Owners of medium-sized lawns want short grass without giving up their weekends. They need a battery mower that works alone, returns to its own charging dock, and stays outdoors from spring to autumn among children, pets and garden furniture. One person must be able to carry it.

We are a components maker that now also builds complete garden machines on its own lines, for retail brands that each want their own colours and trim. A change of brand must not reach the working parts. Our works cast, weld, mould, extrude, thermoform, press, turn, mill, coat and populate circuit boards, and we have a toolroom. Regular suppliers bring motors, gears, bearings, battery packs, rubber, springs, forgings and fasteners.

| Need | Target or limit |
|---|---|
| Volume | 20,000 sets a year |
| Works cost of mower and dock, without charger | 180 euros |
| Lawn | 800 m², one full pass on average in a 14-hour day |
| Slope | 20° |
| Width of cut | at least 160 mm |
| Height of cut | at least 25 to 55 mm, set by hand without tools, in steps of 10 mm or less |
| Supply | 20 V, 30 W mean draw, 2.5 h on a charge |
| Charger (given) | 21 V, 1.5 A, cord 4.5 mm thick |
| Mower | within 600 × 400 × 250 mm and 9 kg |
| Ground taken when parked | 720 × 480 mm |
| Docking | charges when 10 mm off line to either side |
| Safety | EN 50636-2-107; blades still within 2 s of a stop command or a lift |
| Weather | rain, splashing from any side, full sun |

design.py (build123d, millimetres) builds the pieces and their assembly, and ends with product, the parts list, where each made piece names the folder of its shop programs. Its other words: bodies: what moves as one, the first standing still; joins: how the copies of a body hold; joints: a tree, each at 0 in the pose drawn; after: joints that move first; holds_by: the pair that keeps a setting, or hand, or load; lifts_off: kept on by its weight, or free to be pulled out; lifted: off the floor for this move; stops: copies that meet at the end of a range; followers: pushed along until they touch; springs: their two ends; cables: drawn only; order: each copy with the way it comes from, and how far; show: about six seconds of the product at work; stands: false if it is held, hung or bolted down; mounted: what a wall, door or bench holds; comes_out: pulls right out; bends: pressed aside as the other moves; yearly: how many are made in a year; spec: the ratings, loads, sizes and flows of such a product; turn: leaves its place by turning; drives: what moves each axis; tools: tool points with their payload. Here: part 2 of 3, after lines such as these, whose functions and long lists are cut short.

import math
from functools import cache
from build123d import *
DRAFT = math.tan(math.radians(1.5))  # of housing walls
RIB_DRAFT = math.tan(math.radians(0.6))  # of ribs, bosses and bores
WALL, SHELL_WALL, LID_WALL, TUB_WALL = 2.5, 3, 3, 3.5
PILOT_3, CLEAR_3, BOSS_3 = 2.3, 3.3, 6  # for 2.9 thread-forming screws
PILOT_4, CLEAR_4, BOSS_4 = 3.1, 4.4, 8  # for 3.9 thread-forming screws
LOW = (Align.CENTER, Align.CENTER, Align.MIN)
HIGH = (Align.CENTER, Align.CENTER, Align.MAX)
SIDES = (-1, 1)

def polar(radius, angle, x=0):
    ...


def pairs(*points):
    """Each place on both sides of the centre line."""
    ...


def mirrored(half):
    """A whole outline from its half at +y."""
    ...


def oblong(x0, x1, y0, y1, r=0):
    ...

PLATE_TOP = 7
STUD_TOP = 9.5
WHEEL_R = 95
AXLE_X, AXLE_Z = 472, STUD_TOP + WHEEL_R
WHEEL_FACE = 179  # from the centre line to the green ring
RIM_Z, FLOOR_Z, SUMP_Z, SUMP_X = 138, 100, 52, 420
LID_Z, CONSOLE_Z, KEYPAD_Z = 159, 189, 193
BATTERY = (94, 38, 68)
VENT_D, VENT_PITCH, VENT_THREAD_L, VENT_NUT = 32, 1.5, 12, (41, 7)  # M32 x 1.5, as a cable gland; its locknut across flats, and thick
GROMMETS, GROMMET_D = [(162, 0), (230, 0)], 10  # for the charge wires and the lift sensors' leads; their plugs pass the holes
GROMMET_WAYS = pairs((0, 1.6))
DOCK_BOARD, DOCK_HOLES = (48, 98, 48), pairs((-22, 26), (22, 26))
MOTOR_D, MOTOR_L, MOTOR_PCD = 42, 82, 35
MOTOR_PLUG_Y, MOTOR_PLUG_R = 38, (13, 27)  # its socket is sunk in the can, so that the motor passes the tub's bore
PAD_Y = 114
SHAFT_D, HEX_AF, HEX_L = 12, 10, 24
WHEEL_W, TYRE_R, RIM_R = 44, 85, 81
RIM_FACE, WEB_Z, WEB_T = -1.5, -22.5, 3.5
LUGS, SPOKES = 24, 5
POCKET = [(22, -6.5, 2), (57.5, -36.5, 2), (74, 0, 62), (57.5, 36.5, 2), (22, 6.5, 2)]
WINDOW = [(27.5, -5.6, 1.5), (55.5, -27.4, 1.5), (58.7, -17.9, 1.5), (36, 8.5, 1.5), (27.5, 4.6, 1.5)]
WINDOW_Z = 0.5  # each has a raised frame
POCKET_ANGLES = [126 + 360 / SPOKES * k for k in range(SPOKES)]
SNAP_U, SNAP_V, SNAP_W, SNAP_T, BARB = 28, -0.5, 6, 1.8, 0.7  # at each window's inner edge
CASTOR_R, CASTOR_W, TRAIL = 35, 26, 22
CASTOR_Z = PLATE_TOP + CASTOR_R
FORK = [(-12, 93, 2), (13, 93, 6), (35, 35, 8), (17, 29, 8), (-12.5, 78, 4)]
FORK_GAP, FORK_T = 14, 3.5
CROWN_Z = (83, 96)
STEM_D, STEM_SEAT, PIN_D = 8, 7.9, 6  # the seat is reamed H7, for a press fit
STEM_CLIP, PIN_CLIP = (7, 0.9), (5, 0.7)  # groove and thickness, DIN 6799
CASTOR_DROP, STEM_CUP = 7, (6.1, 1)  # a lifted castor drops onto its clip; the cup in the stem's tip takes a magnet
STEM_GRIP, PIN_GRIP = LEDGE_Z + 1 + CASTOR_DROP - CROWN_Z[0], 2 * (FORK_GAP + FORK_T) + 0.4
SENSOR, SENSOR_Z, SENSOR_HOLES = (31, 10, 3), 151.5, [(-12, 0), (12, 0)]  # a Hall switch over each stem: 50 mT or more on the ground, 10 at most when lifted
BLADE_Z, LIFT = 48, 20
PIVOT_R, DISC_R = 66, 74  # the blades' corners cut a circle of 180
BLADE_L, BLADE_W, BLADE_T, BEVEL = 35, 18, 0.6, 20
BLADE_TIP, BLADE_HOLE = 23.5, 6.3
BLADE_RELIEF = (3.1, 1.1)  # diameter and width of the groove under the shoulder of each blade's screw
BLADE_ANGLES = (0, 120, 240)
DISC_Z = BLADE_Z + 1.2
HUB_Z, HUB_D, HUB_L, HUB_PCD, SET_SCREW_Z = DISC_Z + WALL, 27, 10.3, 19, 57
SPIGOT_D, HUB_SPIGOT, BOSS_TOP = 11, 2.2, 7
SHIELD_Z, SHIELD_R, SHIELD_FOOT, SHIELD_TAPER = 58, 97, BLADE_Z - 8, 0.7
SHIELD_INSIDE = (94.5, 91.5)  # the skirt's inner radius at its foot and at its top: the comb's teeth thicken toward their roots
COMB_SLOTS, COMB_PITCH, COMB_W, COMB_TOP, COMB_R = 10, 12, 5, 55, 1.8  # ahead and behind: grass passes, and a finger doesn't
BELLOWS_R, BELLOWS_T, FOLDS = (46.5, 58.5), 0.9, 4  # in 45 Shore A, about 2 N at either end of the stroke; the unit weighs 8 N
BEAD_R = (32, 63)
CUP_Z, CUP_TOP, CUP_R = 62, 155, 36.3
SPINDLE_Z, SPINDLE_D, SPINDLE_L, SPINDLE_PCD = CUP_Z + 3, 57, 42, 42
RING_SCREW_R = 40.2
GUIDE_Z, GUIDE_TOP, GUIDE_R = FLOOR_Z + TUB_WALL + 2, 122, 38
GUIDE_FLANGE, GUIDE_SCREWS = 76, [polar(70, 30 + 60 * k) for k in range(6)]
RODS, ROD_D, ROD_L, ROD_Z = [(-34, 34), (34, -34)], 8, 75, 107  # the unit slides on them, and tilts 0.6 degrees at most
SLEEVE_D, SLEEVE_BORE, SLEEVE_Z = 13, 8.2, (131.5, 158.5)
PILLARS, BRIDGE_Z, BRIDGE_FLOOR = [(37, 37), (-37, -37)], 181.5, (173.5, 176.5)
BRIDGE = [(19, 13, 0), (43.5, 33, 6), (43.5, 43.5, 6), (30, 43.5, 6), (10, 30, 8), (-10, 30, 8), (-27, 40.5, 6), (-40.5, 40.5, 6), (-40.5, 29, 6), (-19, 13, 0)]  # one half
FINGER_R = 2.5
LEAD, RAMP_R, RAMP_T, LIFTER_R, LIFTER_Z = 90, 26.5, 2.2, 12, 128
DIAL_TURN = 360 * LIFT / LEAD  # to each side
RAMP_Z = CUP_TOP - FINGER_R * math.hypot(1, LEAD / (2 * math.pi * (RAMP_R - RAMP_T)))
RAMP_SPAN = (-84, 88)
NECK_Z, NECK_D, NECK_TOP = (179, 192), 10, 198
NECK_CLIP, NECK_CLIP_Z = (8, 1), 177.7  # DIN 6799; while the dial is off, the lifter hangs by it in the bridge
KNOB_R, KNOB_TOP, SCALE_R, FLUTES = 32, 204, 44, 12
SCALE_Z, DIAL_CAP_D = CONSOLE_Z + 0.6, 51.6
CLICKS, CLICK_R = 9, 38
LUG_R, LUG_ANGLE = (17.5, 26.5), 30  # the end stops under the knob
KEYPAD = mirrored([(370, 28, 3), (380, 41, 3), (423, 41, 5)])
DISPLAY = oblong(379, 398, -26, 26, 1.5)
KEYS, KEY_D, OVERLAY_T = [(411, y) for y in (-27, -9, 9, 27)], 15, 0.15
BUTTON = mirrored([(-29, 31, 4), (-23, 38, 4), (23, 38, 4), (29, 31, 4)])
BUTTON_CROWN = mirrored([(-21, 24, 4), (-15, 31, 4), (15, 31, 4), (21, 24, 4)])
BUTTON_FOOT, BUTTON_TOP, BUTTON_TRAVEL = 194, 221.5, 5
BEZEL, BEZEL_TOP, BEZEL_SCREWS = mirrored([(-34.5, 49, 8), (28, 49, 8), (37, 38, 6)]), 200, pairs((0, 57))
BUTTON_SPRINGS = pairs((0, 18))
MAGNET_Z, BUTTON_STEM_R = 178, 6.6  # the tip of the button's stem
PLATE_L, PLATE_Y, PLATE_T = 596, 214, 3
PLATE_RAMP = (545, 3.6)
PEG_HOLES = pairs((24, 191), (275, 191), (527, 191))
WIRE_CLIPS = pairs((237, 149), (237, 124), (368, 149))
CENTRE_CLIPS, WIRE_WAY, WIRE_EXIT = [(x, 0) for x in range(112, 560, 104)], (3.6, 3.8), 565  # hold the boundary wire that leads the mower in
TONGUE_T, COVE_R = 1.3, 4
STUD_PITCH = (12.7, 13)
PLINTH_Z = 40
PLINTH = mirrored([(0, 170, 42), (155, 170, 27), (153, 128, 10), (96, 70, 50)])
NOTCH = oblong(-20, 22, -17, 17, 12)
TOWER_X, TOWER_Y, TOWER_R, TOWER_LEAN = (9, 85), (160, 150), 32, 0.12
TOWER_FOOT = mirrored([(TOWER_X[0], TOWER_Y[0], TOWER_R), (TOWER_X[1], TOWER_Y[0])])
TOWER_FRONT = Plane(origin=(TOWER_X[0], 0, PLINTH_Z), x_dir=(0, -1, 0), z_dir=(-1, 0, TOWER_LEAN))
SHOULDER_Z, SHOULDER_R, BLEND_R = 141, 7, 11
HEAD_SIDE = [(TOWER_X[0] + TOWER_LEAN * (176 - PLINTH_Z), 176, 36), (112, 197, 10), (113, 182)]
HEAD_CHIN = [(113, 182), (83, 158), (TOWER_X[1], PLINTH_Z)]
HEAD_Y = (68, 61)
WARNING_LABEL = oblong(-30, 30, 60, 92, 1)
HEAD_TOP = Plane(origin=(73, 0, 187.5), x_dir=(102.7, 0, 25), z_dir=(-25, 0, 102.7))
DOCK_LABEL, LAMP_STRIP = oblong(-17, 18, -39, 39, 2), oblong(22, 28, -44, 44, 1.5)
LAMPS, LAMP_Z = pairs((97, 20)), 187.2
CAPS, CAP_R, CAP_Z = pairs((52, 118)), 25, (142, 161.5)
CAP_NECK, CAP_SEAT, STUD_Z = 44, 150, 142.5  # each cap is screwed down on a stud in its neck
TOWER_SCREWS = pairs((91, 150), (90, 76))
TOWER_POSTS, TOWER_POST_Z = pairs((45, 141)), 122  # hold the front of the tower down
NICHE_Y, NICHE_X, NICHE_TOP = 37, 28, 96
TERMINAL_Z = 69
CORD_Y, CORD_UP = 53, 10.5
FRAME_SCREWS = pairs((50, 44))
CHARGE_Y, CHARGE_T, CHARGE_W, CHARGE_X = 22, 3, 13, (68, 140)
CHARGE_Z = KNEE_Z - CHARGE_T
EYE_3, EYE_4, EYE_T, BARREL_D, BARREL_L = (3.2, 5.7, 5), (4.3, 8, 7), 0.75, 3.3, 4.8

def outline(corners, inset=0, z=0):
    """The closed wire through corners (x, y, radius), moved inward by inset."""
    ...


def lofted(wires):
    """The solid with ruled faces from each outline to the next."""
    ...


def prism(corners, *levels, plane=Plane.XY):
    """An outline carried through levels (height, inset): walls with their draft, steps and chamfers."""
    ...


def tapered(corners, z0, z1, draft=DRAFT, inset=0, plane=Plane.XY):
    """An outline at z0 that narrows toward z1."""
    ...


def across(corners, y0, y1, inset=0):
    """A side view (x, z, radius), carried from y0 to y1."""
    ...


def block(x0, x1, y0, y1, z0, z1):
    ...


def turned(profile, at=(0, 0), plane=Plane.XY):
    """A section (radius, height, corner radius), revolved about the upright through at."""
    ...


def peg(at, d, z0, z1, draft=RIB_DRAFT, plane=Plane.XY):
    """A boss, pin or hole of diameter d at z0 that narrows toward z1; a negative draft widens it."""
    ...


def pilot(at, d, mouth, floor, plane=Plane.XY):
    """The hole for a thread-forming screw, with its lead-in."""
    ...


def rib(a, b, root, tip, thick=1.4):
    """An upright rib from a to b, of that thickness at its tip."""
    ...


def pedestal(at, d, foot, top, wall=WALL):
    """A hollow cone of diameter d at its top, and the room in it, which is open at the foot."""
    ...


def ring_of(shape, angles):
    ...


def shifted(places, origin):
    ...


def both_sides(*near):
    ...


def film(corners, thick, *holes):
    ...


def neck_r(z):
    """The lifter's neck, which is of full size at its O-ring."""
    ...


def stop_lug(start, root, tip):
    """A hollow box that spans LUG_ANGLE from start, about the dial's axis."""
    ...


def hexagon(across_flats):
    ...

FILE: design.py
def snap_slots(outward, inward, z0, z1):
    slot = oblong(SNAP_U - SNAP_T - inward, SNAP_U + outward, SNAP_V - SNAP_W / 2 - 0.4, SNAP_V + SNAP_W / 2 + 0.4)
    return ring_of(prism(slot, (z0, 0), (z1, 0)), POCKET_ANGLES)


def rim_line():
    """The barrel on which the tyre is moulded."""
    return [(RIM_R - 0.5, -WHEEL_W), (RIM_R, WEB_Z), (RIM_R - 0.5, RIM_FACE)]


@cache
def make_wheel():
    back, inner = WEB_Z - WEB_T, RIM_R - 3
    with BuildPart() as wheel:
        add(turned([(0, back - HEX_L), (8.4, back - HEX_L), (8.8, back, 1), (inner - 0.6, back, 1), (inner, -WHEEL_W), *rim_line(), (inner, RIM_FACE), (inner - 0.6, WEB_Z, 1), (0, WEB_Z)]))
        add(ring_of(rib((8, 0), (inner + 0.5, 0), back + 1, 3 - WHEEL_W, 1.6), range(0, 360, 36)))
        add(prism(hexagon(HEX_AF + 0.06), (back, 0), (back - HEX_L + 0.6, -0.22), (back - HEX_L - 0.1, -0.8)), mode=Mode.SUBTRACT)
        add([peg((0, 0), 5.3, back - 1, 0, 0), *snap_slots(0.1, BARB + 0.4, back - 0.1, 0)], mode=Mode.SUBTRACT)
    return wheel.part


@cache
def make_tyre():
    def lug(end):
        way = math.copysign(1, end - WEB_Z)
        root, tip = oblong(-2.3, 2.3, *sorted((WEB_Z, end))), oblong(-1.2, 1.2, *sorted((WEB_Z, end - 1.5 * way)))
        taper = lambda corners: [(x * (1 if y == WEB_Z else 0.8), y) for x, y, _ in corners]
        tooth = lofted([outline(taper(root), z=TYRE_R - 2), outline(taper(tip), z=WHEEL_R)])
        return tooth.fillet(4, [tooth.edges().sort_by(Axis((0, 0, 0), (0, way, 1)))[-1]]).moved(Plane(origin=(0, 0, 0), x_dir=(0, 1, 0), z_dir=(1, 0, 0)).location)

    pitch = 360 / LUGS
    with BuildPart() as tyre:
        add(turned([*rim_line(), (TYRE_R - 0.5, RIM_FACE), (TYRE_R, WEB_Z + 1.4), (TYRE_R + 5.5, WEB_Z + 1), (TYRE_R + 5.6, WEB_Z), (TYRE_R + 5.5, WEB_Z - 1), (TYRE_R, WEB_Z - 1.4), (TYRE_R - 0.5, -WHEEL_W)]))
        add(ring_of(lug(RIM_FACE - 0.2), [pitch * (k + 0.5) for k in range(LUGS)]))
        add(ring_of(lug(0.2 - WHEEL_W), [pitch * k for k in range(LUGS)]))
    return tyre.part


def window_pads(wall=0):
    """They fill the cover's windows, but for the way of the snap arms."""
    pad = tapered(WINDOW, -7 if wall else -5.5, WINDOW_Z - 0.3 - wall, inset=0.25 + wall)
    return ring_of(pad.cut(tapered(oblong(0, SNAP_U + BARB + 0.7 + wall, -20, 20), 2, -8)), POCKET_ANGLES)


def make_wheel_insert():
    """Its rim shows round the cover, and its pads in the five windows."""
    with BuildPart() as insert:
        add(turned([(14, -6.8), (75, -6.8), (77, RIM_FACE), (82.8, RIM_FACE), (82.7, 0.8), (79.6, 0.8), (79.5, 0), (75.6, 0), (73.7, -5), (14.1, -5)]))
        add(window_pads())
        add([*window_pads(1.6), *snap_slots(BARB + 0.3, BARB + 0.4, -8, -4)], mode=Mode.SUBTRACT)
    return insert.part


def wheel_snap():
    catch = WEB_Z - WEB_T - 0.05
    side = [(SNAP_U - SNAP_T - 0.6, -4.5), (SNAP_U - 0.3, -4.5), (SNAP_U, catch), (SNAP_U + BARB + 0.1, catch), (SNAP_U + BARB + 0.1, catch - 0.6), (SNAP_U - 0.7, catch - 4), (SNAP_U - SNAP_T, catch - 4)]
    return across(side, SNAP_V - SNAP_W / 2, SNAP_V + SNAP_W / 2) & tapered(oblong(20, 40, SNAP_V - SNAP_W / 2, SNAP_V + SNAP_W / 2), -4, -32, RIB_DRAFT)


@cache
def make_wheel_cover():
    with BuildPart() as cover:
        add(turned([(0, 1), (68.5, 1), (69.5, 0), (71.5, 0), (72.5, 1), (74.5, 1), (76.5, 0), (79.3, 0), (79.2, 1.2), (74.8, 3), (72, 3), (71, 1.8), (70, 1.8), (69, 3), (0, 3)]))
        add(ring_of(prism(POCKET, (-5, 1.9), (1.5, -1.4)), POCKET_ANGLES))
        add(ring_of(prism(POCKET, (-3, 3.2), (3.4, -0.2)), POCKET_ANGLES), mode=Mode.SUBTRACT)
        add(ring_of(prism(WINDOW, (-3.5, -2.8), (WINDOW_Z, -1.3)), POCKET_ANGLES))
        add(ring_of(tapered(WINDOW, -6, WINDOW_Z + 0.5, -DRAFT, 0.1), POCKET_ANGLES), mode=Mode.SUBTRACT)
        add(ring_of(wheel_snap(), POCKET_ANGLES))
    return cover.part


def fork_slot():
    return prism(oblong(-40, 60, -FORK_GAP, FORK_GAP), (20, -0.25), (FORK[0][1] - 3.5, 0.4))


def make_castor_fork():
    """Swivels about z."""
    half = FORK_GAP + FORK_T
    with BuildPart() as fork:
        add(across(FORK, -20, 20))
        add(prism(oblong(-40, 60, -half, half), (20, -0.2), (91, 0.5), (93.5, 3)), mode=Mode.INTERSECT)
        add(fork_slot(), mode=Mode.SUBTRACT)
        add([peg((0, 0), 15, 91, z) for z in CROWN_Z] + [rib((0, -FORK_GAP - 1), (0, FORK_GAP + 1), 91, CROWN_Z[0] + 0.5, 2)])
        add(turned([(0, 82), (4.4, 82), (4.4, CROWN_Z[0]), (STEM_SEAT / 2, CROWN_Z[0] + 0.5), (STEM_SEAT / 2, 97), (0, 97)]), mode=Mode.SUBTRACT)
        with Locations(Location((TRAIL, 0, CASTOR_Z), (90, 0, 0))):
            Cylinder(PIN_D / 2 - 0.06, 50, mode=Mode.SUBTRACT)
    return fork.part


def make_castor_wheel():
    hub, half, bore = FORK_GAP - 0.4, CASTOR_W / 2, PIN_D / 2 + 0.06
    upper = [(bore, 0), (bore + 0.13, hub - 0.5), (bore + 0.5, hub), (6, hub), (6.3, 1.4, 1), (CASTOR_R - 3.6, 1.4, 1), (CASTOR_R - 3.2, half), (CASTOR_R - 0.4, half, 1.5), (CASTOR_R, 0)]
    with BuildPart() as wheel:
        add(turned(upper + [(r, -z, *c) for r, z, *c in upper[-2:0:-1]]))
        add([one for z in (-10, 10) for one in ring_of(rib((5.5, 0), (CASTOR_R - 2.5, 0), 0, z), range(0, 360, 60))])
    return wheel.part


def clip_pin_line(d, head, groove, clip, length, lead=0.5):
    """A headed pin: the head lies under z = 0, and a groove takes a DIN 6799 clip."""
    r = d / 2 - 0.02
    return [(0, -2), (head / 2, -2), (head / 2, 0), (r, 0), (r, length), (groove / 2, length), (groove / 2, length + clip + 0.05), (r, length + clip + 0.05), (r, length + 3 - lead), (r - lead, length + 3), (0, length + 3)]


def make_castor_stem():
    """Knurled, and pressed into the fork up to its head."""
    with BuildPart() as stem:
        add(turned(clip_pin_line(STEM_D, 12, *STEM_CLIP, STEM_GRIP, 0.3)))
        with Locations((0, 0, STEM_GRIP + 3)):
            Hole(STEM_CUP[0] / 2, STEM_CUP[1])
    return stem.part


def make_castor_axle():
    with BuildPart() as axle:
        add(turned(clip_pin_line(PIN_D, 10, *PIN_CLIP, PIN_GRIP)))
    return axle.part


# ---------------------------------------------------------------- cutting unit, about the blade axis


def make_blade():
    land = BLADE_T / math.tan(math.radians(BEVEL))
    with BuildPart() as blade:
        with BuildSketch(Plane.YZ.offset(BLADE_TIP - BLADE_L)):
            Polygon((-BLADE_W / 2, 0), (BLADE_W / 2, 0), (BLADE_W / 2 - land, BLADE_T), (land - BLADE_W / 2, BLADE_T), align=None)
        extrude(amount=BLADE_L)
        Cylinder(BLADE_HOLE / 2, 2, mode=Mode.SUBTRACT)
    return blade.part


def make_blade_screw():
    """M4, with a shoulder on which the blade swings; the shoulder's end is z = 0."""
    with BuildPart() as screw:
        add(turned([(0, 3.7), (4.6, 3.7), (5, 3.3), (5, DISC_Z - BLADE_Z), (3, DISC_Z - BLADE_Z), (3, 0), (BLADE_RELIEF[0] / 2, 0), (BLADE_RELIEF[0] / 2, -BLADE_RELIEF[1]), (2, -BLADE_RELIEF[1]), (2, -6), (0, -6)]))
        with BuildSketch(Plane.XY.offset(3.7)):
            RegularPolygon(1.5, 6, major_radius=False)
        extrude(amount=-1.8, mode=Mode.SUBTRACT)
    return screw.part


def make_blade_disc():
    """Its underside is z = 0."""
    with BuildPart() as disc:
        add(turned([(SPIGOT_D / 2 + 0.08, 0), (DISC_R, 0), (DISC_R - 0.2, 5.5), (DISC_R - 2, 5.5), (DISC_R - 2.2, WALL), (SPIGOT_D / 2 + 0.12, WALL)]))
        add([peg(polar(PIVOT_R, a), 10, 1, BOSS_TOP) for a in BLADE_ANGLES])
        add(ring_of(rib((32, 0), (DISC_R - 1, 0), 1, 5), range(0, 360, 30)))
        with PolarLocations(PIVOT_R, 3):
            Cylinder(2.5, 20, mode=Mode.SUBTRACT)  # open above for the melt; the screw's shoulder seats on the insert itself
        with PolarLocations(HUB_PCD / 2, 3, 60):
            Cylinder(1.65, 20, mode=Mode.SUBTRACT)
    return disc.part


def make_blade_hub():
    """The face that carries the disc is z = 0."""
    r = HUB_D / 2
    with BuildPart() as hub:
        add(turned([(4.4, -HUB_SPIGOT), (SPIGOT_D / 2 - 0.4, -HUB_SPIGOT), (SPIGOT_D / 2, 0.4 - HUB_SPIGOT), (SPIGOT_D / 2, 0), (r - 0.4, 0), (r, 0.4), (r, HUB_L - 0.4), (r - 0.4, HUB_L), (4.4, HUB_L), (4, HUB_L - 0.4), (4, 0.4 - HUB_SPIGOT)]))
        with PolarLocations(HUB_PCD / 2, 3, 60):
            Cylinder(1.5, 2 * HUB_L + 1, mode=Mode.SUBTRACT)
        with Locations(Location((0, 0, SET_SCREW_Z - HUB_Z), (0, 90, 0))):
            Cylinder(2, HUB_D, align=LOW, mode=Mode.SUBTRACT)
    return hub.part


def spindle_screws():
    return [polar(SPINDLE_PCD / 2, 45 + 90 * k) for k in range(4)]


def comb_slots():
    angles = [end + COMB_PITCH * (k - (COMB_SLOTS - 1) / 2) for end in (0, 180) for k in range(COMB_SLOTS)]
    foot, half = SHIELD_FOOT - 1, COMB_W / 2
    crown = half - DRAFT * (COMB_TOP - foot)
    arch = [(-half, foot), (half, foot), (crown, COMB_TOP, COMB_R), (-crown, COMB_TOP, COMB_R)]
    return ring_of(prism(arch, (SHIELD_R - 8, 0), (SHIELD_R + 2, 0), plane=Plane.YZ), angles)


def make_blade_shield():
    """Its skirt guards the blades, as a wall at the sides and as a comb ahead and behind.
    Its collar runs round the hub as a labyrinth; its step leaves 1.5 for the bellows' bead."""
    top, collar = SHIELD_Z + WALL, HUB_D / 2 + 0.8
    with BuildPart() as shield:
        add(turned([(collar, 54), (collar + 1.8, 54), (collar + 2, SHIELD_Z), (SHIELD_INSIDE[1], SHIELD_Z, 2.5), (SHIELD_INSIDE[0], SHIELD_FOOT), (SHIELD_R, SHIELD_FOOT), (SHIELD_R - SHIELD_TAPER, top, 5), (29.2, top), (29, CUP_Z), (collar + 0.2, CUP_Z)]))
        run_out = across([(0, top - 1), (SHIELD_R - 6, top - 1), (SHIELD_R - 18, top + 4), (0, top + 4)], -2, 2)
        add(ring_of(rib((BELLOWS_R[1] + 3, 0), (SHIELD_R - 6, 0), top - 1, top + 3) & run_out, range(0, 360, 30)))
        add([*comb_slots(), *(peg(at, CLEAR_4, SHIELD_Z - 1, CUP_Z + 1, 0) for at in spindle_screws())], mode=Mode.SUBTRACT)
    return shield.part


def bellows_lines():
    """The outer and the inner face of the folds, from the foot up."""
    foot, top = CUP_Z + 1.5, FLOOR_Z + 1
    step = (top - foot) / (2 * FOLDS)
    outer = [(BELLOWS_R[k % 2], foot + step * k) for k in range(2 * FOLDS + 1)]
    return outer, [(r - BELLOWS_T * math.hypot(1, (BELLOWS_R[1] - BELLOWS_R[0]) / step), z) for r, z in outer]


def make_bellows():
    """A narrow bead at each end is squeezed by 23%: under the cup, and under the guide drum."""
    outer, inner = bellows_lines()
    lip, flange, web = SHIELD_Z + WALL, FLOOR_Z + TUB_WALL, 1.2
    with BuildPart() as bellows:
        add(turned([(BEAD_R[0], lip), (outer[0][0], lip), *outer, (outer[-1][0], flange), (BEAD_R[1], flange), (BEAD_R[1], flange + web), (inner[-1][0], flange + web), *inner[::-1], (inner[0][0], lip + web), (BEAD_R[0], lip + web)]))
        for r, foot, seat in zip(BEAD_R, (lip, flange), (CUP_Z, GUIDE_Z)):
            top = foot + 1.3 * (seat - foot)
            add(turned([(r - 1.2, foot), (r + 1.2, foot), (r + 0.6, top), (r - 0.6, top)]))
    return bellows.part


def cup_room():
    return peg((0, 0), 2 * (CUP_R - WALL), SPINDLE_Z, CUP_TOP + 1, -RIB_DRAFT)


def cable_notch(foot, top):
    return tapered(oblong(28, 50, -5, 5), foot, top, -DRAFT)


def rod_angles():
    return [math.degrees(math.atan2(y, x)) for x, y in RODS]


def make_motor_cup():
    """Two sleeves, each on a pair of webs, slide on the guide rods; two bosses take the lift ring."""
    reach = math.hypot(*RODS[0])
    with BuildPart() as cup:
        add(peg((0, 0), 2 * CUP_R, CUP_Z, CUP_TOP, -RIB_DRAFT))
        add([one for x in (-2.3, 2.3) for one in ring_of(rib((x, CUP_R - 1.5), (x, 42.4), CUP_TOP, CUP_TOP - 12, 1.2), (0, 180))])
        add([one for side in SIDES for one in ring_of(rib((CUP_R - 1, side * 7), (reach, side * 5), CUP_TOP, SLEEVE_Z[0], 1.8), rod_angles())])
        add([peg(at, SLEEVE_D, CUP_TOP, z) for at in RODS for z in SLEEVE_Z])
        add([peg(at, BOSS_3 + 1.4, CUP_TOP, CUP_TOP - 10) for at in pairs((0, RING_SCREW_R))])
        add([cup_room(), cable_notch(CUP_TOP - 32, CUP_TOP + 1), peg((0, 0), 30.1, CUP_Z - 1, SPINDLE_Z + 1, 0)], mode=Mode.SUBTRACT)
        add(turned([(24.85, SPINDLE_Z + 1), (24.9, SPINDLE_Z - 1.15), (27, SPINDLE_Z - 1.15), (27.05, SPINDLE_Z + 1)]), mode=Mode.SUBTRACT)  # for the O-ring round the motor's screws
        add([peg(at, CLEAR_4, CUP_Z - 1, SPINDLE_Z + 1, 0) for at in spindle_screws()] + [pilot(at, PILOT_3, CUP_TOP, CUP_TOP - 8) for at in pairs((0, RING_SCREW_R))], mode=Mode.SUBTRACT)
        add([turned([(0, SLEEVE_Z[0] - 1), (SLEEVE_BORE / 2, SLEEVE_Z[0] - 1), (SLEEVE_BORE / 2, SLEEVE_Z[1] - 0.4), (SLEEVE_BORE / 2 + 0.5, SLEEVE_Z[1] + 0.1), (0, SLEEVE_Z[1] + 0.1)], at) for at in RODS], mode=Mode.SUBTRACT)
    return cup.part


def rod_seat(at, mouth, floor):
    """A blind seat for one end of a guide rod, with its lead-in; its play of 0.15 lets the rod find its sleeve."""
    way, r = math.copysign(1, floor - mouth), ROD_D / 2
    return turned([(0, mouth - way), (r + 0.5, mouth - way), (r + 0.5, mouth), (r + 0.11, mouth + 0.4 * way), (r + 0.07, floor), (0, floor)], at)


def make_guide_drum():
    """Clamps the bellows, seats the feet of the guide rods, and carries the bridge on two pillars."""
    deck, seat, head = GUIDE_Z + 3, SLEEVE_Z[0] - LIFT - 0.5, BRIDGE_Z - WALL
    pillars = [pedestal(at, 12, GUIDE_Z, head - 8.5) for at in PILLARS]
    gaps = [cable_notch(deck, GUIDE_TOP + 1), *ring_of(tapered(oblong(28, 50, -9.5, 9.5), deck, GUIDE_TOP + 1, -DRAFT), rod_angles())]
    with BuildPart() as drum:
        add([peg((0, 0), 2 * GUIDE_FLANGE, GUIDE_Z, deck), peg((0, 0), 2 * GUIDE_R + 5.4, GUIDE_Z + 1, GUIDE_TOP)])
        add(gaps, mode=Mode.SUBTRACT)
        gusset = rib((GUIDE_R + 1, 0), (GUIDE_FLANGE - 3, 0), GUIDE_Z + 1, GUIDE_TOP - 1, 1.6) & across([(30, GUIDE_Z), (75, GUIDE_Z), (75, GUIDE_Z + 4), (44, GUIDE_TOP), (30, GUIDE_TOP)], -5, 5)
        add(ring_of(gusset, [half + angle for half in (0, 180) for angle in (15, 45, 75, 105, 165)]))
        add([post for post, _ in pillars] + [peg(at, BOSS_3 + 0.6, head, head - 9.5, -RIB_DRAFT) for at in PILLARS] + [peg(at, SLEEVE_D, deck - 1, seat) for at in RODS])
        add([peg((0, 0), 2 * GUIDE_R, GUIDE_Z - 1, GUIDE_TOP + 1, -RIB_DRAFT), *(room for _, room in pillars), *(rod_seat(at, seat, ROD_Z) for at in RODS)], mode=Mode.SUBTRACT)
        add([peg(at, CLEAR_4, GUIDE_Z - 1, deck + 1, 0) for at in GUIDE_SCREWS] + [pilot(at, PILOT_3, head, head - 8.5) for at in PILLARS], mode=Mode.SUBTRACT)
    return drum.part


def bridge_channel(foot=BRIDGE_FLOOR[0]):
    return tapered(oblong(-BRIDGE[0][0], BRIDGE[0][0], -12.7, 12.7), BRIDGE_Z, foot)


def make_guide_bridge():
    """Holds the heads of the guide rods. Its sunken middle centres the lifter's neck under the lid's bore, and carries it by its clip."""
    head, top = BRIDGE_Z - WALL, BRIDGE_Z + WALL
    with BuildPart() as bridge:
        add([tapered(BRIDGE + [(-x, -y, r) for x, y, r in BRIDGE], BRIDGE_Z, top), bridge_channel()])
        add([peg(at, 12, BRIDGE_Z, head) for at in RODS] + [peg(at, 11, BRIDGE_Z, head - 1.5) for at in PILLARS])
        add([tapered(oblong(-30, 30, -10, 10), BRIDGE_FLOOR[1], top + 1, -DRAFT), *(rod_seat(at, head, ROD_Z + ROD_L + 0.2) for at in RODS)], mode=Mode.SUBTRACT)
        add([one for at in PILLARS for one in (peg(at, BOSS_3 + 0.7, head, head - 2, -4 * DRAFT), peg(at, CLEAR_3, head - 1, top, 0), peg(at, 6.6, BRIDGE_Z, top + 1, -DRAFT))], mode=Mode.SUBTRACT)
        add(peg((0, 0), NECK_D + 1.2, BRIDGE_FLOOR[0] - 1, BRIDGE_FLOOR[1] + 1, 0), mode=Mode.SUBTRACT)
    return bridge.part


def make_lift_ring():
    """Its underside is z = 0; its two fingers rest on the lifter's ramps."""
    finger = [(-FINGER_R, -FINGER_R, FINGER_R - 0.05), (FINGER_R, -FINGER_R, FINGER_R - 0.05), (FINGER_R - 0.2, 3), (0.2 - FINGER_R, 3)]
    with BuildPart() as ring:
        add([peg((0, 0), 80, 0, 3), tapered(oblong(-5, 5, -44.5, 44.5, 4), 0, 3)])
        add(peg((0, 0), 65, 4, -1), mode=Mode.SUBTRACT)
        add([across(finger, side * (RAMP_R - 4.5), side * 34.3) for side in SIDES])
        add([peg(at, CLEAR_3, -1, 4, 0) for at in pairs((0, RING_SCREW_R))], mode=Mode.SUBTRACT)
    return ring.part


def ramp():
    """The cam wall whose top edge passes under the finger at +y; it spreads toward its foot, for draft."""
    sections, count = [], 17
    for k in range(count):
        angle = RAMP_SPAN[0] + (RAMP_SPAN[1] - RAMP_SPAN[0]) * k / (count - 1)
        top, foot = RAMP_Z + LEAD * angle / 360, LIFTER_Z + 1
        spread, at_top, at_foot = RIB_DRAFT * (top - foot), 90 + angle, 90 + 1.02 * angle
        sections.append([(*polar(RAMP_R - RAMP_T - spread, at_foot), foot), (*polar(RAMP_R + spread, at_foot), foot), (*polar(RAMP_R, at_top), top), (*polar(RAMP_R - RAMP_T, at_top), top)])
    rails = [Edge.make_spline([section[k] for section in sections], parameters=range(count)) for k in range(4)]
    sides = [Face.make_surface_from_curves(rails[k - 1], rails[k]) for k in range(4)]
    ends = [Face.make_surface_from_curves(Edge.make_line(a, b), Edge.make_line(d, c)) for a, b, c, d in (sections[0], sections[-1])]
    return Solid(Shell(sides + ends)).fix()


def neck_flat(play=0, start=0.3):
    """The flat by which the dial turns the lifter."""
    return tapered(oblong(4 + play, 7, -5, 5), NECK_TOP, NECK_Z[1] + start)


def lifter_room():
    roof = BRIDGE_FLOOR[0] - 3.4
    return turned([(0, LIFTER_Z - 1), (LIFTER_R - 2.7, LIFTER_Z - 1), (LIFTER_R - 3.7, roof), (2.5, roof), (2.3, NECK_TOP - 13), (0, NECK_TOP - 13)])


def make_lifter():
    """Hangs under the dial; its two ramps raise the cutting unit 40 in 160 degrees."""
    roof, floor, groove_top = BRIDGE_FLOOR[0] - 0.7, LIFTER_Z + WALL, NECK_CLIP_Z + NECK_CLIP[1] + 0.05
    with BuildPart() as lifter:
        add(turned([(0, LIFTER_Z), (RAMP_R + 0.8, LIFTER_Z), (RAMP_R + 0.7, floor), (LIFTER_R, floor), (LIFTER_R - 1, roof, 2), (neck_r(roof), roof), (neck_r(NECK_TOP - 0.5), NECK_TOP - 0.5), (NECK_D / 2 - 0.6, NECK_TOP), (0, NECK_TOP)]))
        add(ring_of(ramp(), (0, 180)))
        add(turned([(NECK_CLIP[0] / 2, NECK_CLIP_Z), (NECK_D, NECK_CLIP_Z), (NECK_D, groove_top), (NECK_CLIP[0] / 2, groove_top)]), mode=Mode.SUBTRACT)
        add([lifter_room(), neck_flat(), pilot((0, 0), PILOT_4, NECK_TOP, NECK_TOP - 11.5)], mode=Mode.SUBTRACT)
    return lifter.part


# ---------------------------------------------------------------- controls


def click_angles():
    return [180 - DIAL_TURN + 2 * DIAL_TURN * k / (CLICKS - 1) for k in range(CLICKS)]


def make_height_dial():
    scale_top, roof = SCALE_Z + 2.8, KNOB_TOP - 2.8
    with BuildPart() as dial:
        add(turned([(0, roof), (KNOB_R - 4.6, roof), (KNOB_R - 4.2, SCALE_Z), (SCALE_R, SCALE_Z), (SCALE_R - 0.1, scale_top + 0.9, 0.9), (SCALE_R - 2, scale_top + 0.9, 0.8), (SCALE_R - 2.5, scale_top), (KNOB_R + 0.3, scale_top), (KNOB_R - 0.1, KNOB_TOP, 1.8), (26.2, KNOB_TOP), (26.1, KNOB_TOP - 0.4), (0, KNOB_TOP - 0.4)]))
        add([peg(polar(KNOB_R + 4.2, 360 / FLUTES * k), 12, scale_top, KNOB_TOP + 1, -DRAFT) & peg((0, 0), 2 * KNOB_R + 4, SCALE_Z, KNOB_TOP + 1, 0) for k in range(FLUTES)], mode=Mode.SUBTRACT)
        add(peg((0, 0), 15.6, NECK_Z[1], roof + 1, -RIB_DRAFT))
        add(stop_lug(-LUG_ANGLE / 2, roof + 1, CONSOLE_Z + 1.5))  # meets the two on the lid
        add(peg((0, 0), 2 * neck_r(NECK_Z[1] - 1) + 0.2, NECK_Z[1] - 1, NECK_TOP).cut(neck_flat(0.04, 0.5)), mode=Mode.SUBTRACT)
        add([peg((0, 0), CLEAR_4, NECK_TOP - 1, KNOB_TOP, 0), peg((0, 0), 9, KNOB_TOP, NECK_TOP + 2.2)], mode=Mode.SUBTRACT)
        add(ring_of(block(CLICK_R - 2, SCALE_R - 3, -0.5, 0.5, scale_top - 0.4, scale_top + 1), click_angles()), mode=Mode.SUBTRACT)
        add([turned([(0, SCALE_Z - 0.2), (2.7, SCALE_Z - 0.2), (0.74, SCALE_Z + 1.45), (0, SCALE_Z + 1.45)], polar(CLICK_R, a)) for a in click_angles()], mode=Mode.SUBTRACT)
    return dial.part


def make_dial_cap():
    with BuildPart() as cap:
        Cylinder(DIAL_CAP_D / 2, 0.4, align=LOW)
    return cap.part


def make_keypad_overlay():
    return film(KEYPAD, OVERLAY_T, DISPLAY)


def make_display_window():
    with BuildPart() as window:
        extrude(Face(outline(DISPLAY, -2)), 1, dir=(0, 0, 1))
    return window.part


def button_room():
    return lofted([outline(BUTTON, 2, BUTTON_FOOT - 1), outline(BUTTON, 2.4, 202.5), outline(BUTTON_CROWN, 1.6, BUTTON_TOP - 2.2)])


def make_stop_button():
    """Its stem runs 36 deep in the lid, so that it goes down level wherever it is pressed."""
    roof = BUTTON_TOP - 2.2
    with BuildPart() as button:
        add(lofted([outline(BUTTON, 0.1, BUTTON_FOOT), outline(BUTTON, 0, 196), outline(BUTTON, 0.25, 203), outline(BUTTON_CROWN, 0, BUTTON_TOP)]))
        fillet(button.faces().sort_by(Axis.Z)[-1].edges(), 2)
        add(tapered(BUTTON, 196, BEZEL_TOP - 2, inset=-2.3))
        add(button_room(), mode=Mode.SUBTRACT)
        add([peg(at, 12.4, roof + 1, BUTTON_TOP - 10) for at in BUTTON_SPRINGS] + [peg((0, 0), 2 * BUTTON_STEM_R, MAGNET_Z, roof + 1, -RIB_DRAFT)])
        add([peg(at, 9.7, BUTTON_TOP - 11, roof) for at in BUTTON_SPRINGS], mode=Mode.SUBTRACT)
        add(turned([(0, MAGNET_Z - 1), (5.12, MAGNET_Z - 1), (5.05, MAGNET_Z + 5), (4.7, MAGNET_Z + 5), (4.3, roof), (0, roof)]), mode=Mode.SUBTRACT)
        add(tapered(oblong(-4, 4, BUTTON_STEM_R - 0.4, 9), MAGNET_Z - 1, roof, RIB_DRAFT), mode=Mode.SUBTRACT)  # a flat lets the air out of the blind bore
    return button.part


def make_button_spring():
    with BuildPart() as spring:
        Cylinder(4.5, BUTTON_TOP - 2.2 - CONSOLE_Z, align=LOW)
        Cylinder(3.7, 100, mode=Mode.SUBTRACT)
    return spring.part


def make_button_bezel():
    with BuildPart() as bezel:
        add([prism(BEZEL, (CONSOLE_Z, 0), (BEZEL_TOP - 1, 0.3), (BEZEL_TOP, 1.3)), tapered(oblong(-6, 6, -62, 62, 5), CONSOLE_Z, CONSOLE_Z + WALL)])
        add([tapered(BEZEL, CONSOLE_Z - 1, BEZEL_TOP - 2, inset=2), tapered(BUTTON, BEZEL_TOP - 3, BEZEL_TOP + 1, inset=-0.35)], mode=Mode.SUBTRACT)
        add([peg(at, CLEAR_3, CONSOLE_Z - 1, CONSOLE_Z + 4, 0) for at in BEZEL_SCREWS], mode=Mode.SUBTRACT)
    return bezel.part

# ---------------------------------------------------------------- dock


def plate_height(x):
    return PLATE_TOP - max(x - PLATE_RAMP[0], 0) * (PLATE_TOP - PLATE_RAMP[1]) / (PLATE_L - PLATE_RAMP[0])


def studs():
    places = [(AXLE_X + STUD_PITCH[0] * i, 205 - STUD_PITCH[1] * (j + i % 2 / 2)) for i in range(-4, 10) for j in range(7)]
    return pairs(*((x, y) for x, y in places if (abs(x - PEG_HOLES[-1][0]) > 22 or y < 170) and x + y < 785))


def peg_dish(at, wall=0):
    dish = oblong(at[0] - 18, at[0] + 18, at[1] - 17, at[1] + 17, 11)
    return prism(dish, (PLATE_T - wall, 2.6 - wall), (PLATE_TOP + 0.5, -0.3 - wall))


def tower_posts():
    return [pedestal(at, 13, PLINTH_Z - PLATE_T, TOWER_POST_Z) for at in TOWER_POSTS]


@cache
def plate_room():
    """The hollow under plate and plinth, with its ribs.."""
    roof = [(x, plate_height(x) - PLATE_T) for x in (PLATE_L, PLATE_RAMP[0], 0)]
    under = tapered(oblong(0, PLATE_L - 3, -PLATE_Y, PLATE_Y, 20), -1, PLATE_TOP, inset=PLATE_T) & across([(0, -1), (PLATE_L, -1), *roof], -PLATE_Y, PLATE_Y)
    room = under.fuse(prism(PLINTH, (1, PLATE_T + 0.2), (PLINTH_Z - PLATE_T, PLATE_T + 2.3)))
    ribs = [rib((x, -PLATE_Y), (x, PLATE_Y), 5, 0, 1.8) for x in range(190, 560, 52)] + [rib((160, y), (PLATE_L, y), 5, 0, 1.8) for _, y in pairs((0, 22), (0, 68), (0, 110), (0, 160))]
    ribs += [rib((0, y), (95, y), PLINTH_Z, 0, 1.6) for _, y in pairs((0, 60), (0, 112))]
    bosses = [peg(at, BOSS_4, PLINTH_Z - 1, PLINTH_Z - 13) for at in TOWER_SCREWS + FRAME_SCREWS]
    room = room.cut(*ribs, *bosses, *(peg_dish(at, PLATE_T + 0.5) for at in PEG_HOLES), tapered(NOTCH, PLINTH_Z, -2, inset=-PLATE_T - 0.5))
    return room.fuse(*(hollow for _, hollow in tower_posts()))


def wire_ways():
    """Gaps in the ribs under the plate: along its middle, to a slot in its thin end, and past the clips at its sides.."""
    half, high = WIRE_WAY[0] / 2, WIRE_WAY[1]
    lanes = [(0, NOTCH[1][0] - 3, PLATE_L + 2), *((y, 180, 410) for y in sorted({y for _, y in WIRE_CLIPS}))]
    return [tapered(oblong(x0, x1, y - half, y + half), -1, high) for y, x0, x1 in lanes] + [tapered(oblong(WIRE_EXIT, PLATE_L + 2, -half, half), -1, PLATE_TOP + 1)]


def clip_windows():
    return [tapered(oblong(x - 5, x + 5, y - 4.5, y + 4.5, 1), PLATE_TOP + 1, TONGUE_T) for x, y in WIRE_CLIPS + CENTRE_CLIPS]


def plate_holes():
    crosses = [prism(oblong(x - a, x + a, y - b, y + b, 1), (-1, 0), (PLATE_T + 1, -0.1)) for x, y in PEG_HOLES for a, b in ((12, 1.2), (1.2, 12))]
    return [*crosses, *(peg(at, CLEAR_4, TOWER_POST_Z - 4, TOWER_POST_Z + 1, 0) for at in TOWER_POSTS), *clip_windows()]


def plinth():
    """Rounded at its top, and coved into the plate."""
    wall = prism(PLINTH, (0, 0), (PLINTH_Z, 2.5))
    with BuildPart() as body:
        add([wall, prism(PLINTH, (PLATE_TOP - 1, -6), (PLATE_TOP, -6))])
        fillet(body.faces().filter_by(Plane.XY).sort_by(Axis.Z)[2].inner_wires()[0].edges(), COVE_R)
        add(prism(oblong(0.4, PLATE_L, -PLATE_Y, PLATE_Y, 20), (1, 1.6), (PLATE_TOP + COVE_R + 1, 1.9)), mode=Mode.INTERSECT)
        add(wall)
        fillet(body.faces().sort_by(Axis.Z)[-1].edges(), 2)
    return body.part


@cache
def make_dock_plate():
    with BuildPart() as plate:
        add(prism(oblong(0.4, PLATE_L, -PLATE_Y, PLATE_Y, 20), (0, 0), (PLATE_TOP - 1.5, 0.3), (PLATE_TOP, 1.6)))
        add(across([(PLATE_RAMP[0], PLATE_TOP), (PLATE_L + 5, plate_height(PLATE_L + 5)), (PLATE_L + 5, 12), (PLATE_RAMP[0], 12)], -230, 230), mode=Mode.SUBTRACT)
        add(plinth())
        add(tapered(TOWER_FOOT, PLINTH_Z - 1, PLINTH_Z + 2, inset=-3.6).cut(tapered(TOWER_FOOT, PLINTH_Z + 3, PLINTH_Z, inset=-1.1), block(76, 99, -200, 200, 30, 50), block(-9, 40, -17, 17, 30, 50)))  # rim that locates the tower
        add([peg_dish(at) for at in PEG_HOLES], mode=Mode.SUBTRACT)
        add([peg(at, 4.6, plate_height(at[0]) - 0.5, plate_height(at[0]) + STUD_TOP - PLATE_TOP, 0.25) for at in studs()])
        add([peg(at, BOSS_3 + 0.6, PLINTH_Z - 1, DOCK_BOARD[2]) for at in shifted(DOCK_HOLES, DOCK_BOARD)] + [post for post, _ in tower_posts()])
        add(rib((56, 146), (78, 146), PLINTH_Z - 1, PLINTH_Z + 24, 1.6))  # keeps spray from the vents off the board
        add([plate_room(), tapered(NOTCH, PLINTH_Z + 1, -1), *wire_ways()], mode=Mode.SUBTRACT)
        add([tapered(oblong(x - 2.5, x + 2.5, y - 2, y + 6.3), PLATE_TOP - 2, 0) for x, y in WIRE_CLIPS + CENTRE_CLIPS])  # each leaves a tongue under its window
        add(tapered([(0.4, 18), (0.4, 0, 1.5), (9, 0, 1), (9, 3, 1), (3.6, 3, 1), (3.6, 18)], 0, 5))  # hook for the boundary wire
        add(plate_holes(), mode=Mode.SUBTRACT)
        add([pilot(at, PILOT_4, PLINTH_Z, PLINTH_Z - 11.5) for at in TOWER_SCREWS + FRAME_SCREWS] + [pilot(at, PILOT_3, DOCK_BOARD[2], PLINTH_Z - 1) for at in shifted(DOCK_HOLES, DOCK_BOARD)], mode=Mode.SUBTRACT)
    return plate.part


def head_y(z):
    return HEAD_Y[0] + (HEAD_Y[1] - HEAD_Y[0]) * (z - PLINTH_Z) / (200 - PLINTH_Z)


def from_the_front(half, inset):
    """A front view (y, z, radius), given by its half at +y and carried through the tower."""
    return prism([*half, *((-y, *rest) for y, *rest in reversed(half))], (-5, inset), (150, inset), plane=Plane.YZ)


def head_width(inset):
    return from_the_front([(head_y(z), z) for z in (10, 220)], inset)


@cache
def tower_body(wall=0):
    side = across([(TOWER_X[0], PLINTH_Z), *HEAD_SIDE, *HEAD_CHIN[1:]], -200, 200, wall)
    front = from_the_front([(TOWER_Y[0], PLINTH_Z), (TOWER_Y[1], SHOULDER_Z), (head_y(SHOULDER_Z), SHOULDER_Z, BLEND_R), (head_y(220), 220)], wall)
    body = side & front
    body = body.fillet(TOWER_R - wall, [e for e in body.edges() if e.center().X < 25 and abs(e.center().Y) > 145 and (e % 0.5).Z ** 2 > 0.9])
    body = body.fillet(SHOULDER_R - wall, [e for e in body.edges() if abs(e.center().Y) > 145 and 50 < e.center().X < 75 and e.center().Z > SHOULDER_Z - 5])
    if wall:  # open at the foot, and at the back under the head
        foot = Solid.extrude(body.faces().sort_by(Axis.Z)[0], (0, 0, -wall - 1))
        body = body.fuse(foot, across([(70, PLINTH_Z - 1), (112, PLINTH_Z - 1), (113 - wall, 184), (70, 175)], -80, 80) & head_width(wall))
    return body


def tower_vents(side, reach=170):
    """Three slots, joined at their rear ends."""
    slots = [oblong(60, 68, z, z + 2.6) for z in (46, 51.2, 56.4)] + [oblong(67, 69.5, 46, 59)]
    return [across(slot, side * 150, side * reach) for slot in slots]


def tower_openings():
    niche = tapered(oblong(-5, 22, -NICHE_Y, NICHE_Y), PLINTH_Z - 1, NICHE_TOP, RIB_DRAFT)
    cord = prism([(CORD_Y - 5.2, 35), (CORD_Y + 5.2, 35), (CORD_Y + 5, 55.3, 4.5), (CORD_Y - 5, 55.3, 4.5)], (-5, 0), (18, 0), plane=Plane.YZ)
    return [niche, cord, *(peg(at, 3.1, 185, 200, 0) for at in LAMPS), *(peg(at, 6.4, CAP_SEAT + 1, STUD_Z + 4.2) for at in CAPS), *(peg(at, CLEAR_4, PLINTH_Z - 1, PLINTH_Z + 4, 0) for at in TOWER_SCREWS)]


@cache
def tower_outside():
    feet = both_sides(tapered(oblong(80, 102, 136, 158, 2), PLINTH_Z, PLINTH_Z + WALL), tapered(oblong(80, 95.5, 69, 83, 2), PLINTH_Z, PLINTH_Z + WALL), rib((83, 138), (100, 138), PLINTH_Z + 1, PLINTH_Z + 5))
    necks = [peg(at, CAP_NECK, SHOULDER_Z - 1, CAP_SEAT, DRAFT) for at in CAPS]
    recesses = [prism(corners, (-0.5, -0.3), (2, -1.5), plane=HEAD_TOP) for corners in (DOCK_LABEL, LAMP_STRIP)]
    jambs = across([(80, PLINTH_Z), (TOWER_X[1] + 0.1, PLINTH_Z), (86.25, 160.6, 18), (98, 170), (80, 170)], -80, 80) & head_width(0)  # blend the chin into the back, and carry it down to the foot
    return tower_body().fuse(jambs, *feet, *necks).cut(*recesses)


@cache
def tower_room():
    roof = CAP_SEAT - WALL
    pocket = peg((0, 0), 16, STUD_Z, roof + 1, -RIB_DRAFT).cut(tapered(oblong(-2.97, 2.97, -2.97, 2.97), STUD_Z + 4.2, STUD_Z - 1, 0))  # grips the stud's square neck
    bosses = [peg(at, BOSS_4 - 0.6, TOWER_POST_Z, SHOULDER_Z - 1, -RIB_DRAFT).cut(pilot(at, PILOT_4, TOWER_POST_Z, SHOULDER_Z - 3)) for at in TOWER_POSTS]
    seats = [peg(at, 6, LAMP_Z + 1, LAMP_Z + 5, -RIB_DRAFT) for at in LAMPS]  # each lamp's flange stops on one
    return tower_body(WALL).cut(*bosses, *seats).fuse(*(peg((0, 0), CAP_NECK - 5, SHOULDER_Z - 4, roof, DRAFT).cut(pocket).moved(Pos(*at)) for at in CAPS))


@cache
def make_tower():
    with BuildPart() as tower:
        add(tower_outside())
        add([tower_room(), *tower_openings(), *tower_vents(-1), *tower_vents(1)], mode=Mode.SUBTRACT)
    return tower.part


def make_tower_cap():
    high, seat, flutes = CAP_Z[1] - CAP_Z[0], CAP_SEAT - CAP_Z[0], 32
    with BuildPart() as cap:
        add(turned([(CAP_NECK / 2 + 0.3, 0), (CAP_R + 0.2, 0), (CAP_R - 0.2, high, 1.2), (0, high), (0, high - WALL), (CAP_NECK / 2, high - WALL)]))
        add(turned([(3.5, seat), (5.8, seat), (5.95, high - 1), (3.4, high - 1)]))
        add([peg(polar(CAP_R + 0.5, 360 / flutes * k), 2.4, -1, high + 1, -DRAFT) for k in range(flutes)], mode=Mode.SUBTRACT)
    return cap.part


def frame_back():
    """Closes the tower under its head, and has the slots for the charge pins.."""
    side = [(81.6, PLINTH_Z), (84.6, PLINTH_Z), (85.9, 160.4), (109.8, 179.6), (109.8, 182.8), (83, 161.3)]
    return across(side, -80, 80) & head_width(WALL + 0.5)


def niche_room(wall=0):
    return tapered(mirrored([(-10, NICHE_Y + 2 + wall), (NICHE_X + wall, NICHE_Y + 1 + wall)]), PLINTH_Z - (0 if wall else 1), NICHE_TOP + 1 + wall, RIB_DRAFT)


def terminal_holes():
    return [pilot((y, TERMINAL_Z + 3), PILOT_3, NICHE_X - 4, NICHE_X + 4, Plane.YZ) for y in (-7, 7)] + [peg((0, TERMINAL_Z - 3), 7, NICHE_X - 4, NICHE_X + 4, 0, Plane.YZ)]


def pin_slots(reach=90):
    return [block(78, reach, y - CHARGE_W / 2 - 0.3, y + CHARGE_W / 2 + 0.3, CHARGE_Z - 0.1, CHARGE_Z + CHARGE_T + 0.3) for _, y in pairs((0, CHARGE_Y))]


def pin_posts():
    return [pedestal(at, 13, PLINTH_Z, CHARGE_Z - 8) for at in pairs((CHARGE_X[0], CHARGE_Y))]


@cache
def make_tower_frame():
    with BuildPart() as frame:
        add([tapered(oblong(NICHE_X - 6, 83, -52, 52, 2), PLINTH_Z, PLINTH_Z + WALL), frame_back()])
        add(niche_room(WALL) & block(-60, 60, -9, 120, -60, -WALL - 0.4).moved(TOWER_FRONT.location))
        add([post for post, _ in pin_posts()] + [peg(at, BOSS_3 + 1, CHARGE_Z - 9, CHARGE_Z) for at in pairs((CHARGE_X[0], CHARGE_Y))])
        add([rib((72, y), (83, y), PLINTH_Z + 1, CHARGE_Z - 12) for _, y in pairs((0, CHARGE_Y))])
        add([niche_room(), *(room for _, room in pin_posts()), *pin_slots()], mode=Mode.SUBTRACT)
        add([peg((y, TERMINAL_Z + 3), BOSS_3, NICHE_X + 1, NICHE_X - 4, plane=Plane.YZ) for y in (-7, 7)])
        add([*terminal_holes(), *(pilot(at, PILOT_3, CHARGE_Z, CHARGE_Z - 8.7) for at in pairs((CHARGE_X[0], CHARGE_Y))), *(peg(at, CLEAR_4, PLINTH_Z - 1, PLINTH_Z + 4, 0) for at in FRAME_SCREWS)], mode=Mode.SUBTRACT)
    return frame.part


CHARGE_PIN = oblong(-CHARGE_W / 2, CHARGE_X[1] - CHARGE_X[0], -CHARGE_W / 2, CHARGE_W / 2, 5)


def make_charge_pin():
    """Its screw is the origin, and also clamps the terminal of its lead.."""
    with BuildPart() as pin:
        add(film(CHARGE_PIN, CHARGE_T))
        Hole(CLEAR_3 / 2)
    return pin.part


def make_dock_label():
    return film(DOCK_LABEL, 0.3)


def make_warning_label():
    return film(WARNING_LABEL, 0.3)


def make_lamp_window():
    return film(LAMP_STRIP, 0.3)


# ---------------------------------------------------------------- bought parts


def revolved(*profile):
    with BuildPart() as part:
        add(turned(profile))
    return part.part


def pan_screw(d, length, head, high, pointed=False):
    """A pan head with a cross recess; the shank points to -z."""
    tip = [(0.1 * d, -length), (d / 2, 0.8 * d - length)] if pointed else [(0.39 * d, -length), (d / 2, 0.12 * d - length)]
    with BuildPart() as screw:
        add(turned([(0, -length), *tip, (d / 2, 0), (head / 2, 0), (head / 2, 0.5 * high), (0.33 * head, high), (0, high)]))
        with Locations((0, 0, high)):
            for turn in (0, 90):
                Box(0.5 * head, 0.13 * head, high, rotation=(0, 0, turn), mode=Mode.SUBTRACT)
    return screw.part


def tapping_screw(d, length):
    return pan_screw(d, length, round(1.9 * d, 1), round(0.83 * d, 1), True)


def sleeve(bore, outside, z0, z1):
    return revolved((bore / 2, z0), (outside / 2, z0), (outside / 2, z1), (bore / 2, z1))


def o_ring(bore, cord):
    with BuildPart() as ring:
        Torus((bore + cord) / 2, cord / 2)
    return ring.part


def e_clip(groove, thick, outside):
    with BuildPart() as clip:
        with BuildSketch():
            Circle(outside / 2)
            Circle(groove / 2, mode=Mode.SUBTRACT)
            Polygon((0, 0.42 * groove), (0, -0.42 * groove), (groove / 2, -0.42 * groove), (outside / 2, -0.6 * groove), (outside / 2, 0.6 * groove), (groove / 2, 0.42 * groove), align=None, mode=Mode.SUBTRACT)
        extrude(amount=thick)
    return clip.part


def ring_terminal(hole, eye, neck):
    """Its eye lies on z = 0, and the wire leaves toward +x."""
    with BuildPart() as terminal:
        with BuildSketch():
            Circle(eye / 2)
            Rectangle(neck + 1, 2.6, align=(Align.MIN, Align.CENTER))
            Circle(hole / 2, mode=Mode.SUBTRACT)
        extrude(amount=EYE_T)
        add(turned([(0.9, neck), (BARREL_D / 2, neck), (BARREL_D / 2, neck + BARREL_L), (0.9, neck + BARREL_L)], (0, BARREL_D / 2 + 0.05), Plane.YZ))
    return terminal.part


def magnet(d, high):
    return revolved((0, 0), (d / 2, 0), (d / 2, high), (0, high))


def make_guide_rod():
    r = ROD_D / 2
    return revolved((0, 0), (r - 0.8, 0), (r, 0.8), (r, ROD_L - 0.8), (r - 0.8, ROD_L), (0, ROD_L))


def make_lift_sensor():
    with BuildPart() as sensor:
        with BuildSketch():
            RectangleRounded(*SENSOR[:2], 2)
            with Locations(*SENSOR_HOLES):
                Circle(CLEAR_3 / 2, mode=Mode.SUBTRACT)
        extrude(amount=SENSOR[2])
    return sensor.part


def make_nut():
    with BuildPart() as nut:
        with BuildSketch():
            RegularPolygon(3.5, 6, major_radius=False)
            Circle(2, mode=Mode.SUBTRACT)
        extrude(amount=3.2)
    return nut.part


def make_cap_stud():
    with BuildPart() as bolt:
        add([turned([(0, -16), (2.4, -16), (3, -15.4), (3, -5), (2.68, -5), (2.68, 0), (8, 0), (8, 0.7), (5, 3.5, 9), (0, 3.5)]), block(-3, 3, -3, 3, -4, 0)])
    return bolt.part


def make_set_screw():
    with BuildPart() as screw:
        add(turned([(0, -8), (1.25, -8), (2, -7.25), (2, 0), (0, 0)]))
        with BuildSketch():
            RegularPolygon(1, 6, major_radius=False)
        extrude(amount=-2.5, mode=Mode.SUBTRACT)
    return screw.part


def gearmotor_screws():
    return [polar(MOTOR_PCD / 2, 45 + 90 * k) for k in range(4)]


def motor_plug_body(tight=0):
    """Keyed by one cut corner."""
    z = MOTOR_PLUG_Y - PAD_Y
    return prism([(-5, z - 2.8), (5, z - 2.8), (5, z + 1.3), (3.5, z + 2.8), (-5, z + 2.8)], *((r, -tight) for r in MOTOR_PLUG_R), plane=Plane.YZ)


def make_motor_plug():
    z = MOTOR_PLUG_Y - PAD_Y
    with BuildPart() as plug:
        add([motor_plug_body(0.02), block(MOTOR_D / 2, MOTOR_PLUG_R[1], -6.5, 6.5, z - 3.8, z + 3.8)])
    return plug.part


def make_gearmotor_case():
    r = MOTOR_D / 2
    with BuildPart() as case:
        add(turned([(0, -MOTOR_L), (r - 2, -MOTOR_L), (r - 0.5, 1.5 - MOTOR_L), (r - 0.5, -44), (r, -43), (r, -0.4), (r - 0.4, 0), (11, 0), (11, 2), (SHAFT_D / 2 + 0.03, 2), (SHAFT_D / 2 + 0.03, -14), (0, -14)]))
        with Locations(*gearmotor_screws()):
            Cylinder(2, 9, align=HIGH, mode=Mode.SUBTRACT)
        add(motor_plug_body(), mode=Mode.SUBTRACT)
    return case.part


SHAFT_END = WHEEL_FACE + WEB_Z - WEB_T - PAD_Y


def make_gearmotor_shaft():
    with BuildPart() as shaft:
        add(peg((0, 0), SHAFT_D, -13.95, SHAFT_END - HEX_L - 0.2, 0))
        add(prism(hexagon(HEX_AF), (SHAFT_END - HEX_L - 1, 0), (SHAFT_END - 0.5, 0), (SHAFT_END, 0.5)))
        add(peg((0, 0), 5, SHAFT_END - 12, SHAFT_END, 0), mode=Mode.SUBTRACT)
    return shaft.part


def make_blade_motor_case():
    r = SPINDLE_D / 2
    with BuildPart() as case:
        add(turned([(4.03, -2), (15, -2), (15, 0), (r - 0.5, 0), (r, 0.5), (r, SPINDLE_L - 2), (r - 2, SPINDLE_L), (0, SPINDLE_L), (0, 34), (4.03, 34)]))
        with Locations(*spindle_screws()):
            Cylinder(2, 8, align=LOW, mode=Mode.SUBTRACT)
    return case.part


def make_blade_motor_shaft():
    with BuildPart() as shaft:
        add(turned([(0, -15), (3.5, -15), (3.99, -14.5), (3.99, 33.95), (0, 33.95)]))
        add(block(3.5, 5, -4, 4, -11.5, -4.5), mode=Mode.SUBTRACT)  # the flat stops short of the end, so the hub cannot drop off
    return shaft.part


def make_battery():
    with BuildPart() as pack:
        Box(*BATTERY, align=LOW)
        fillet(pack.edges().filter_by(Axis.Z), 8)
    return pack.part


def make_switch_body():
    with BuildPart() as body:
        add(turned([(0, -14), (9.85, -14), (9.85, 0), (11.5, 0), (11.5, 2, 1), (0, 2)]))
        add([across([(side * 8.85, -0.8), (side * 9.98, -0.8), (side * 9.98, -2.45), (side * 10.75, -2.9), (side * 9.65, -13), (side * 8.85, -13)], -2.5, 2.5) for side in SIDES])
        Sphere(8.5, mode=Mode.SUBTRACT)
        add([block(-2.4, 2.4, y - 0.4, y + 0.4, -22, -13) for y in (-3.5, 3.5)])
    return body.part


def make_switch_rocker():
    with BuildPart() as rocker:
        Sphere(8.3)
        add(prism([(-9, -4), (9, -4), (9, 1.8), (0, 1.8), (-9, 5)], (-9, 0), (9, 0), plane=Plane.YZ), mode=Mode.INTERSECT)
    return rocker.part


def make_vent():
    """Its gasket lies on z = 0. The air passes a membrane at the end of the bore, and a window in each flat"""
    r = VENT_D / 2
    with BuildPart() as vent:
        add(turned([(0, -3), (21, -3), (21, 0), (r, 0), (r, VENT_THREAD_L - 0.8), (r - 0.8, VENT_THREAD_L), (0, VENT_THREAD_L)]))
        add(prism(hexagon(36), (-12, 0.8), (-11.2, 0), (-3, 0)))
        add([peg((0, 0), 26, -4, VENT_THREAD_L + 1, 0), *ring_of(block(15, 19, -6, 6, -8, -5.5), range(30, 360, 60))], mode=Mode.SUBTRACT)
    return vent.part


def make_vent_nut():
    with BuildPart() as nut:
        with BuildSketch():
            RegularPolygon(VENT_NUT[0] / 2, 6, major_radius=False)
            Circle(VENT_D / 2, mode=Mode.SUBTRACT)
        extrude(amount=VENT_NUT[1])
    return nut.part


def make_terminal_block():
    """Its back is x = 0."""
    with BuildPart() as body:
        add([block(-10, 0, -12, 12, -5, 7), *(block(0, 9, y - 0.5, y + 0.5, -4, -2) for y in (-2, 2))])
        add([peg((y, 3), CLEAR_3, -11, 1, 0, Plane.YZ) for y in (-7, 7)] + [peg((y, 3), 6, -11, -6.6, 0, Plane.YZ) for y in (-7, 7)] + [peg((y, -2.5), 2.5, -11, -4, 0, Plane.YZ) for y in (-6, 6)], mode=Mode.SUBTRACT)
    return body.part


def make_terminal_lever():
    with BuildPart() as lever:
        add(across([(-3, -5), (-9, -5), (-12, -9, 1), (-9, -11.5, 1), (-3, -8)], -4.5, 4.5))
    return lever.part


def make_lamp():
    with BuildPart() as lamp:
        add([turned([(0, 0), (1.9, 0), (1.9, 1), (1.5, 1), (1.5, 5.2, 1.45), (0, 5.2)]), *(block(x - 0.25, x + 0.25, -0.25, 0.25, -4, 0) for x in (-1.27, 1.27))])
    return lamp.part


def make_cord_bush():
    return revolved((2.25, -1.8), (7, -1.8, 0.7), (7, 0, 0.7), (5, 0), (5, WALL), (7, WALL, 0.7), (7, WALL + 1.8, 0.7), (2.25, WALL + 1.8))


def make_grommet():
    r = GROMMET_D / 2
    with BuildPart() as plug:
        add(turned([(0, -1.8), (r + 2, -1.8, 0.7), (r + 2, 0), (r, 0), (r, 1.5), (r + 0.7, 1.5), (r + 0.7, 2), (r - 0.6, 5), (0, 5)]))
        with Locations(*GROMMET_WAYS):
            Hole(1)
    return plug.part
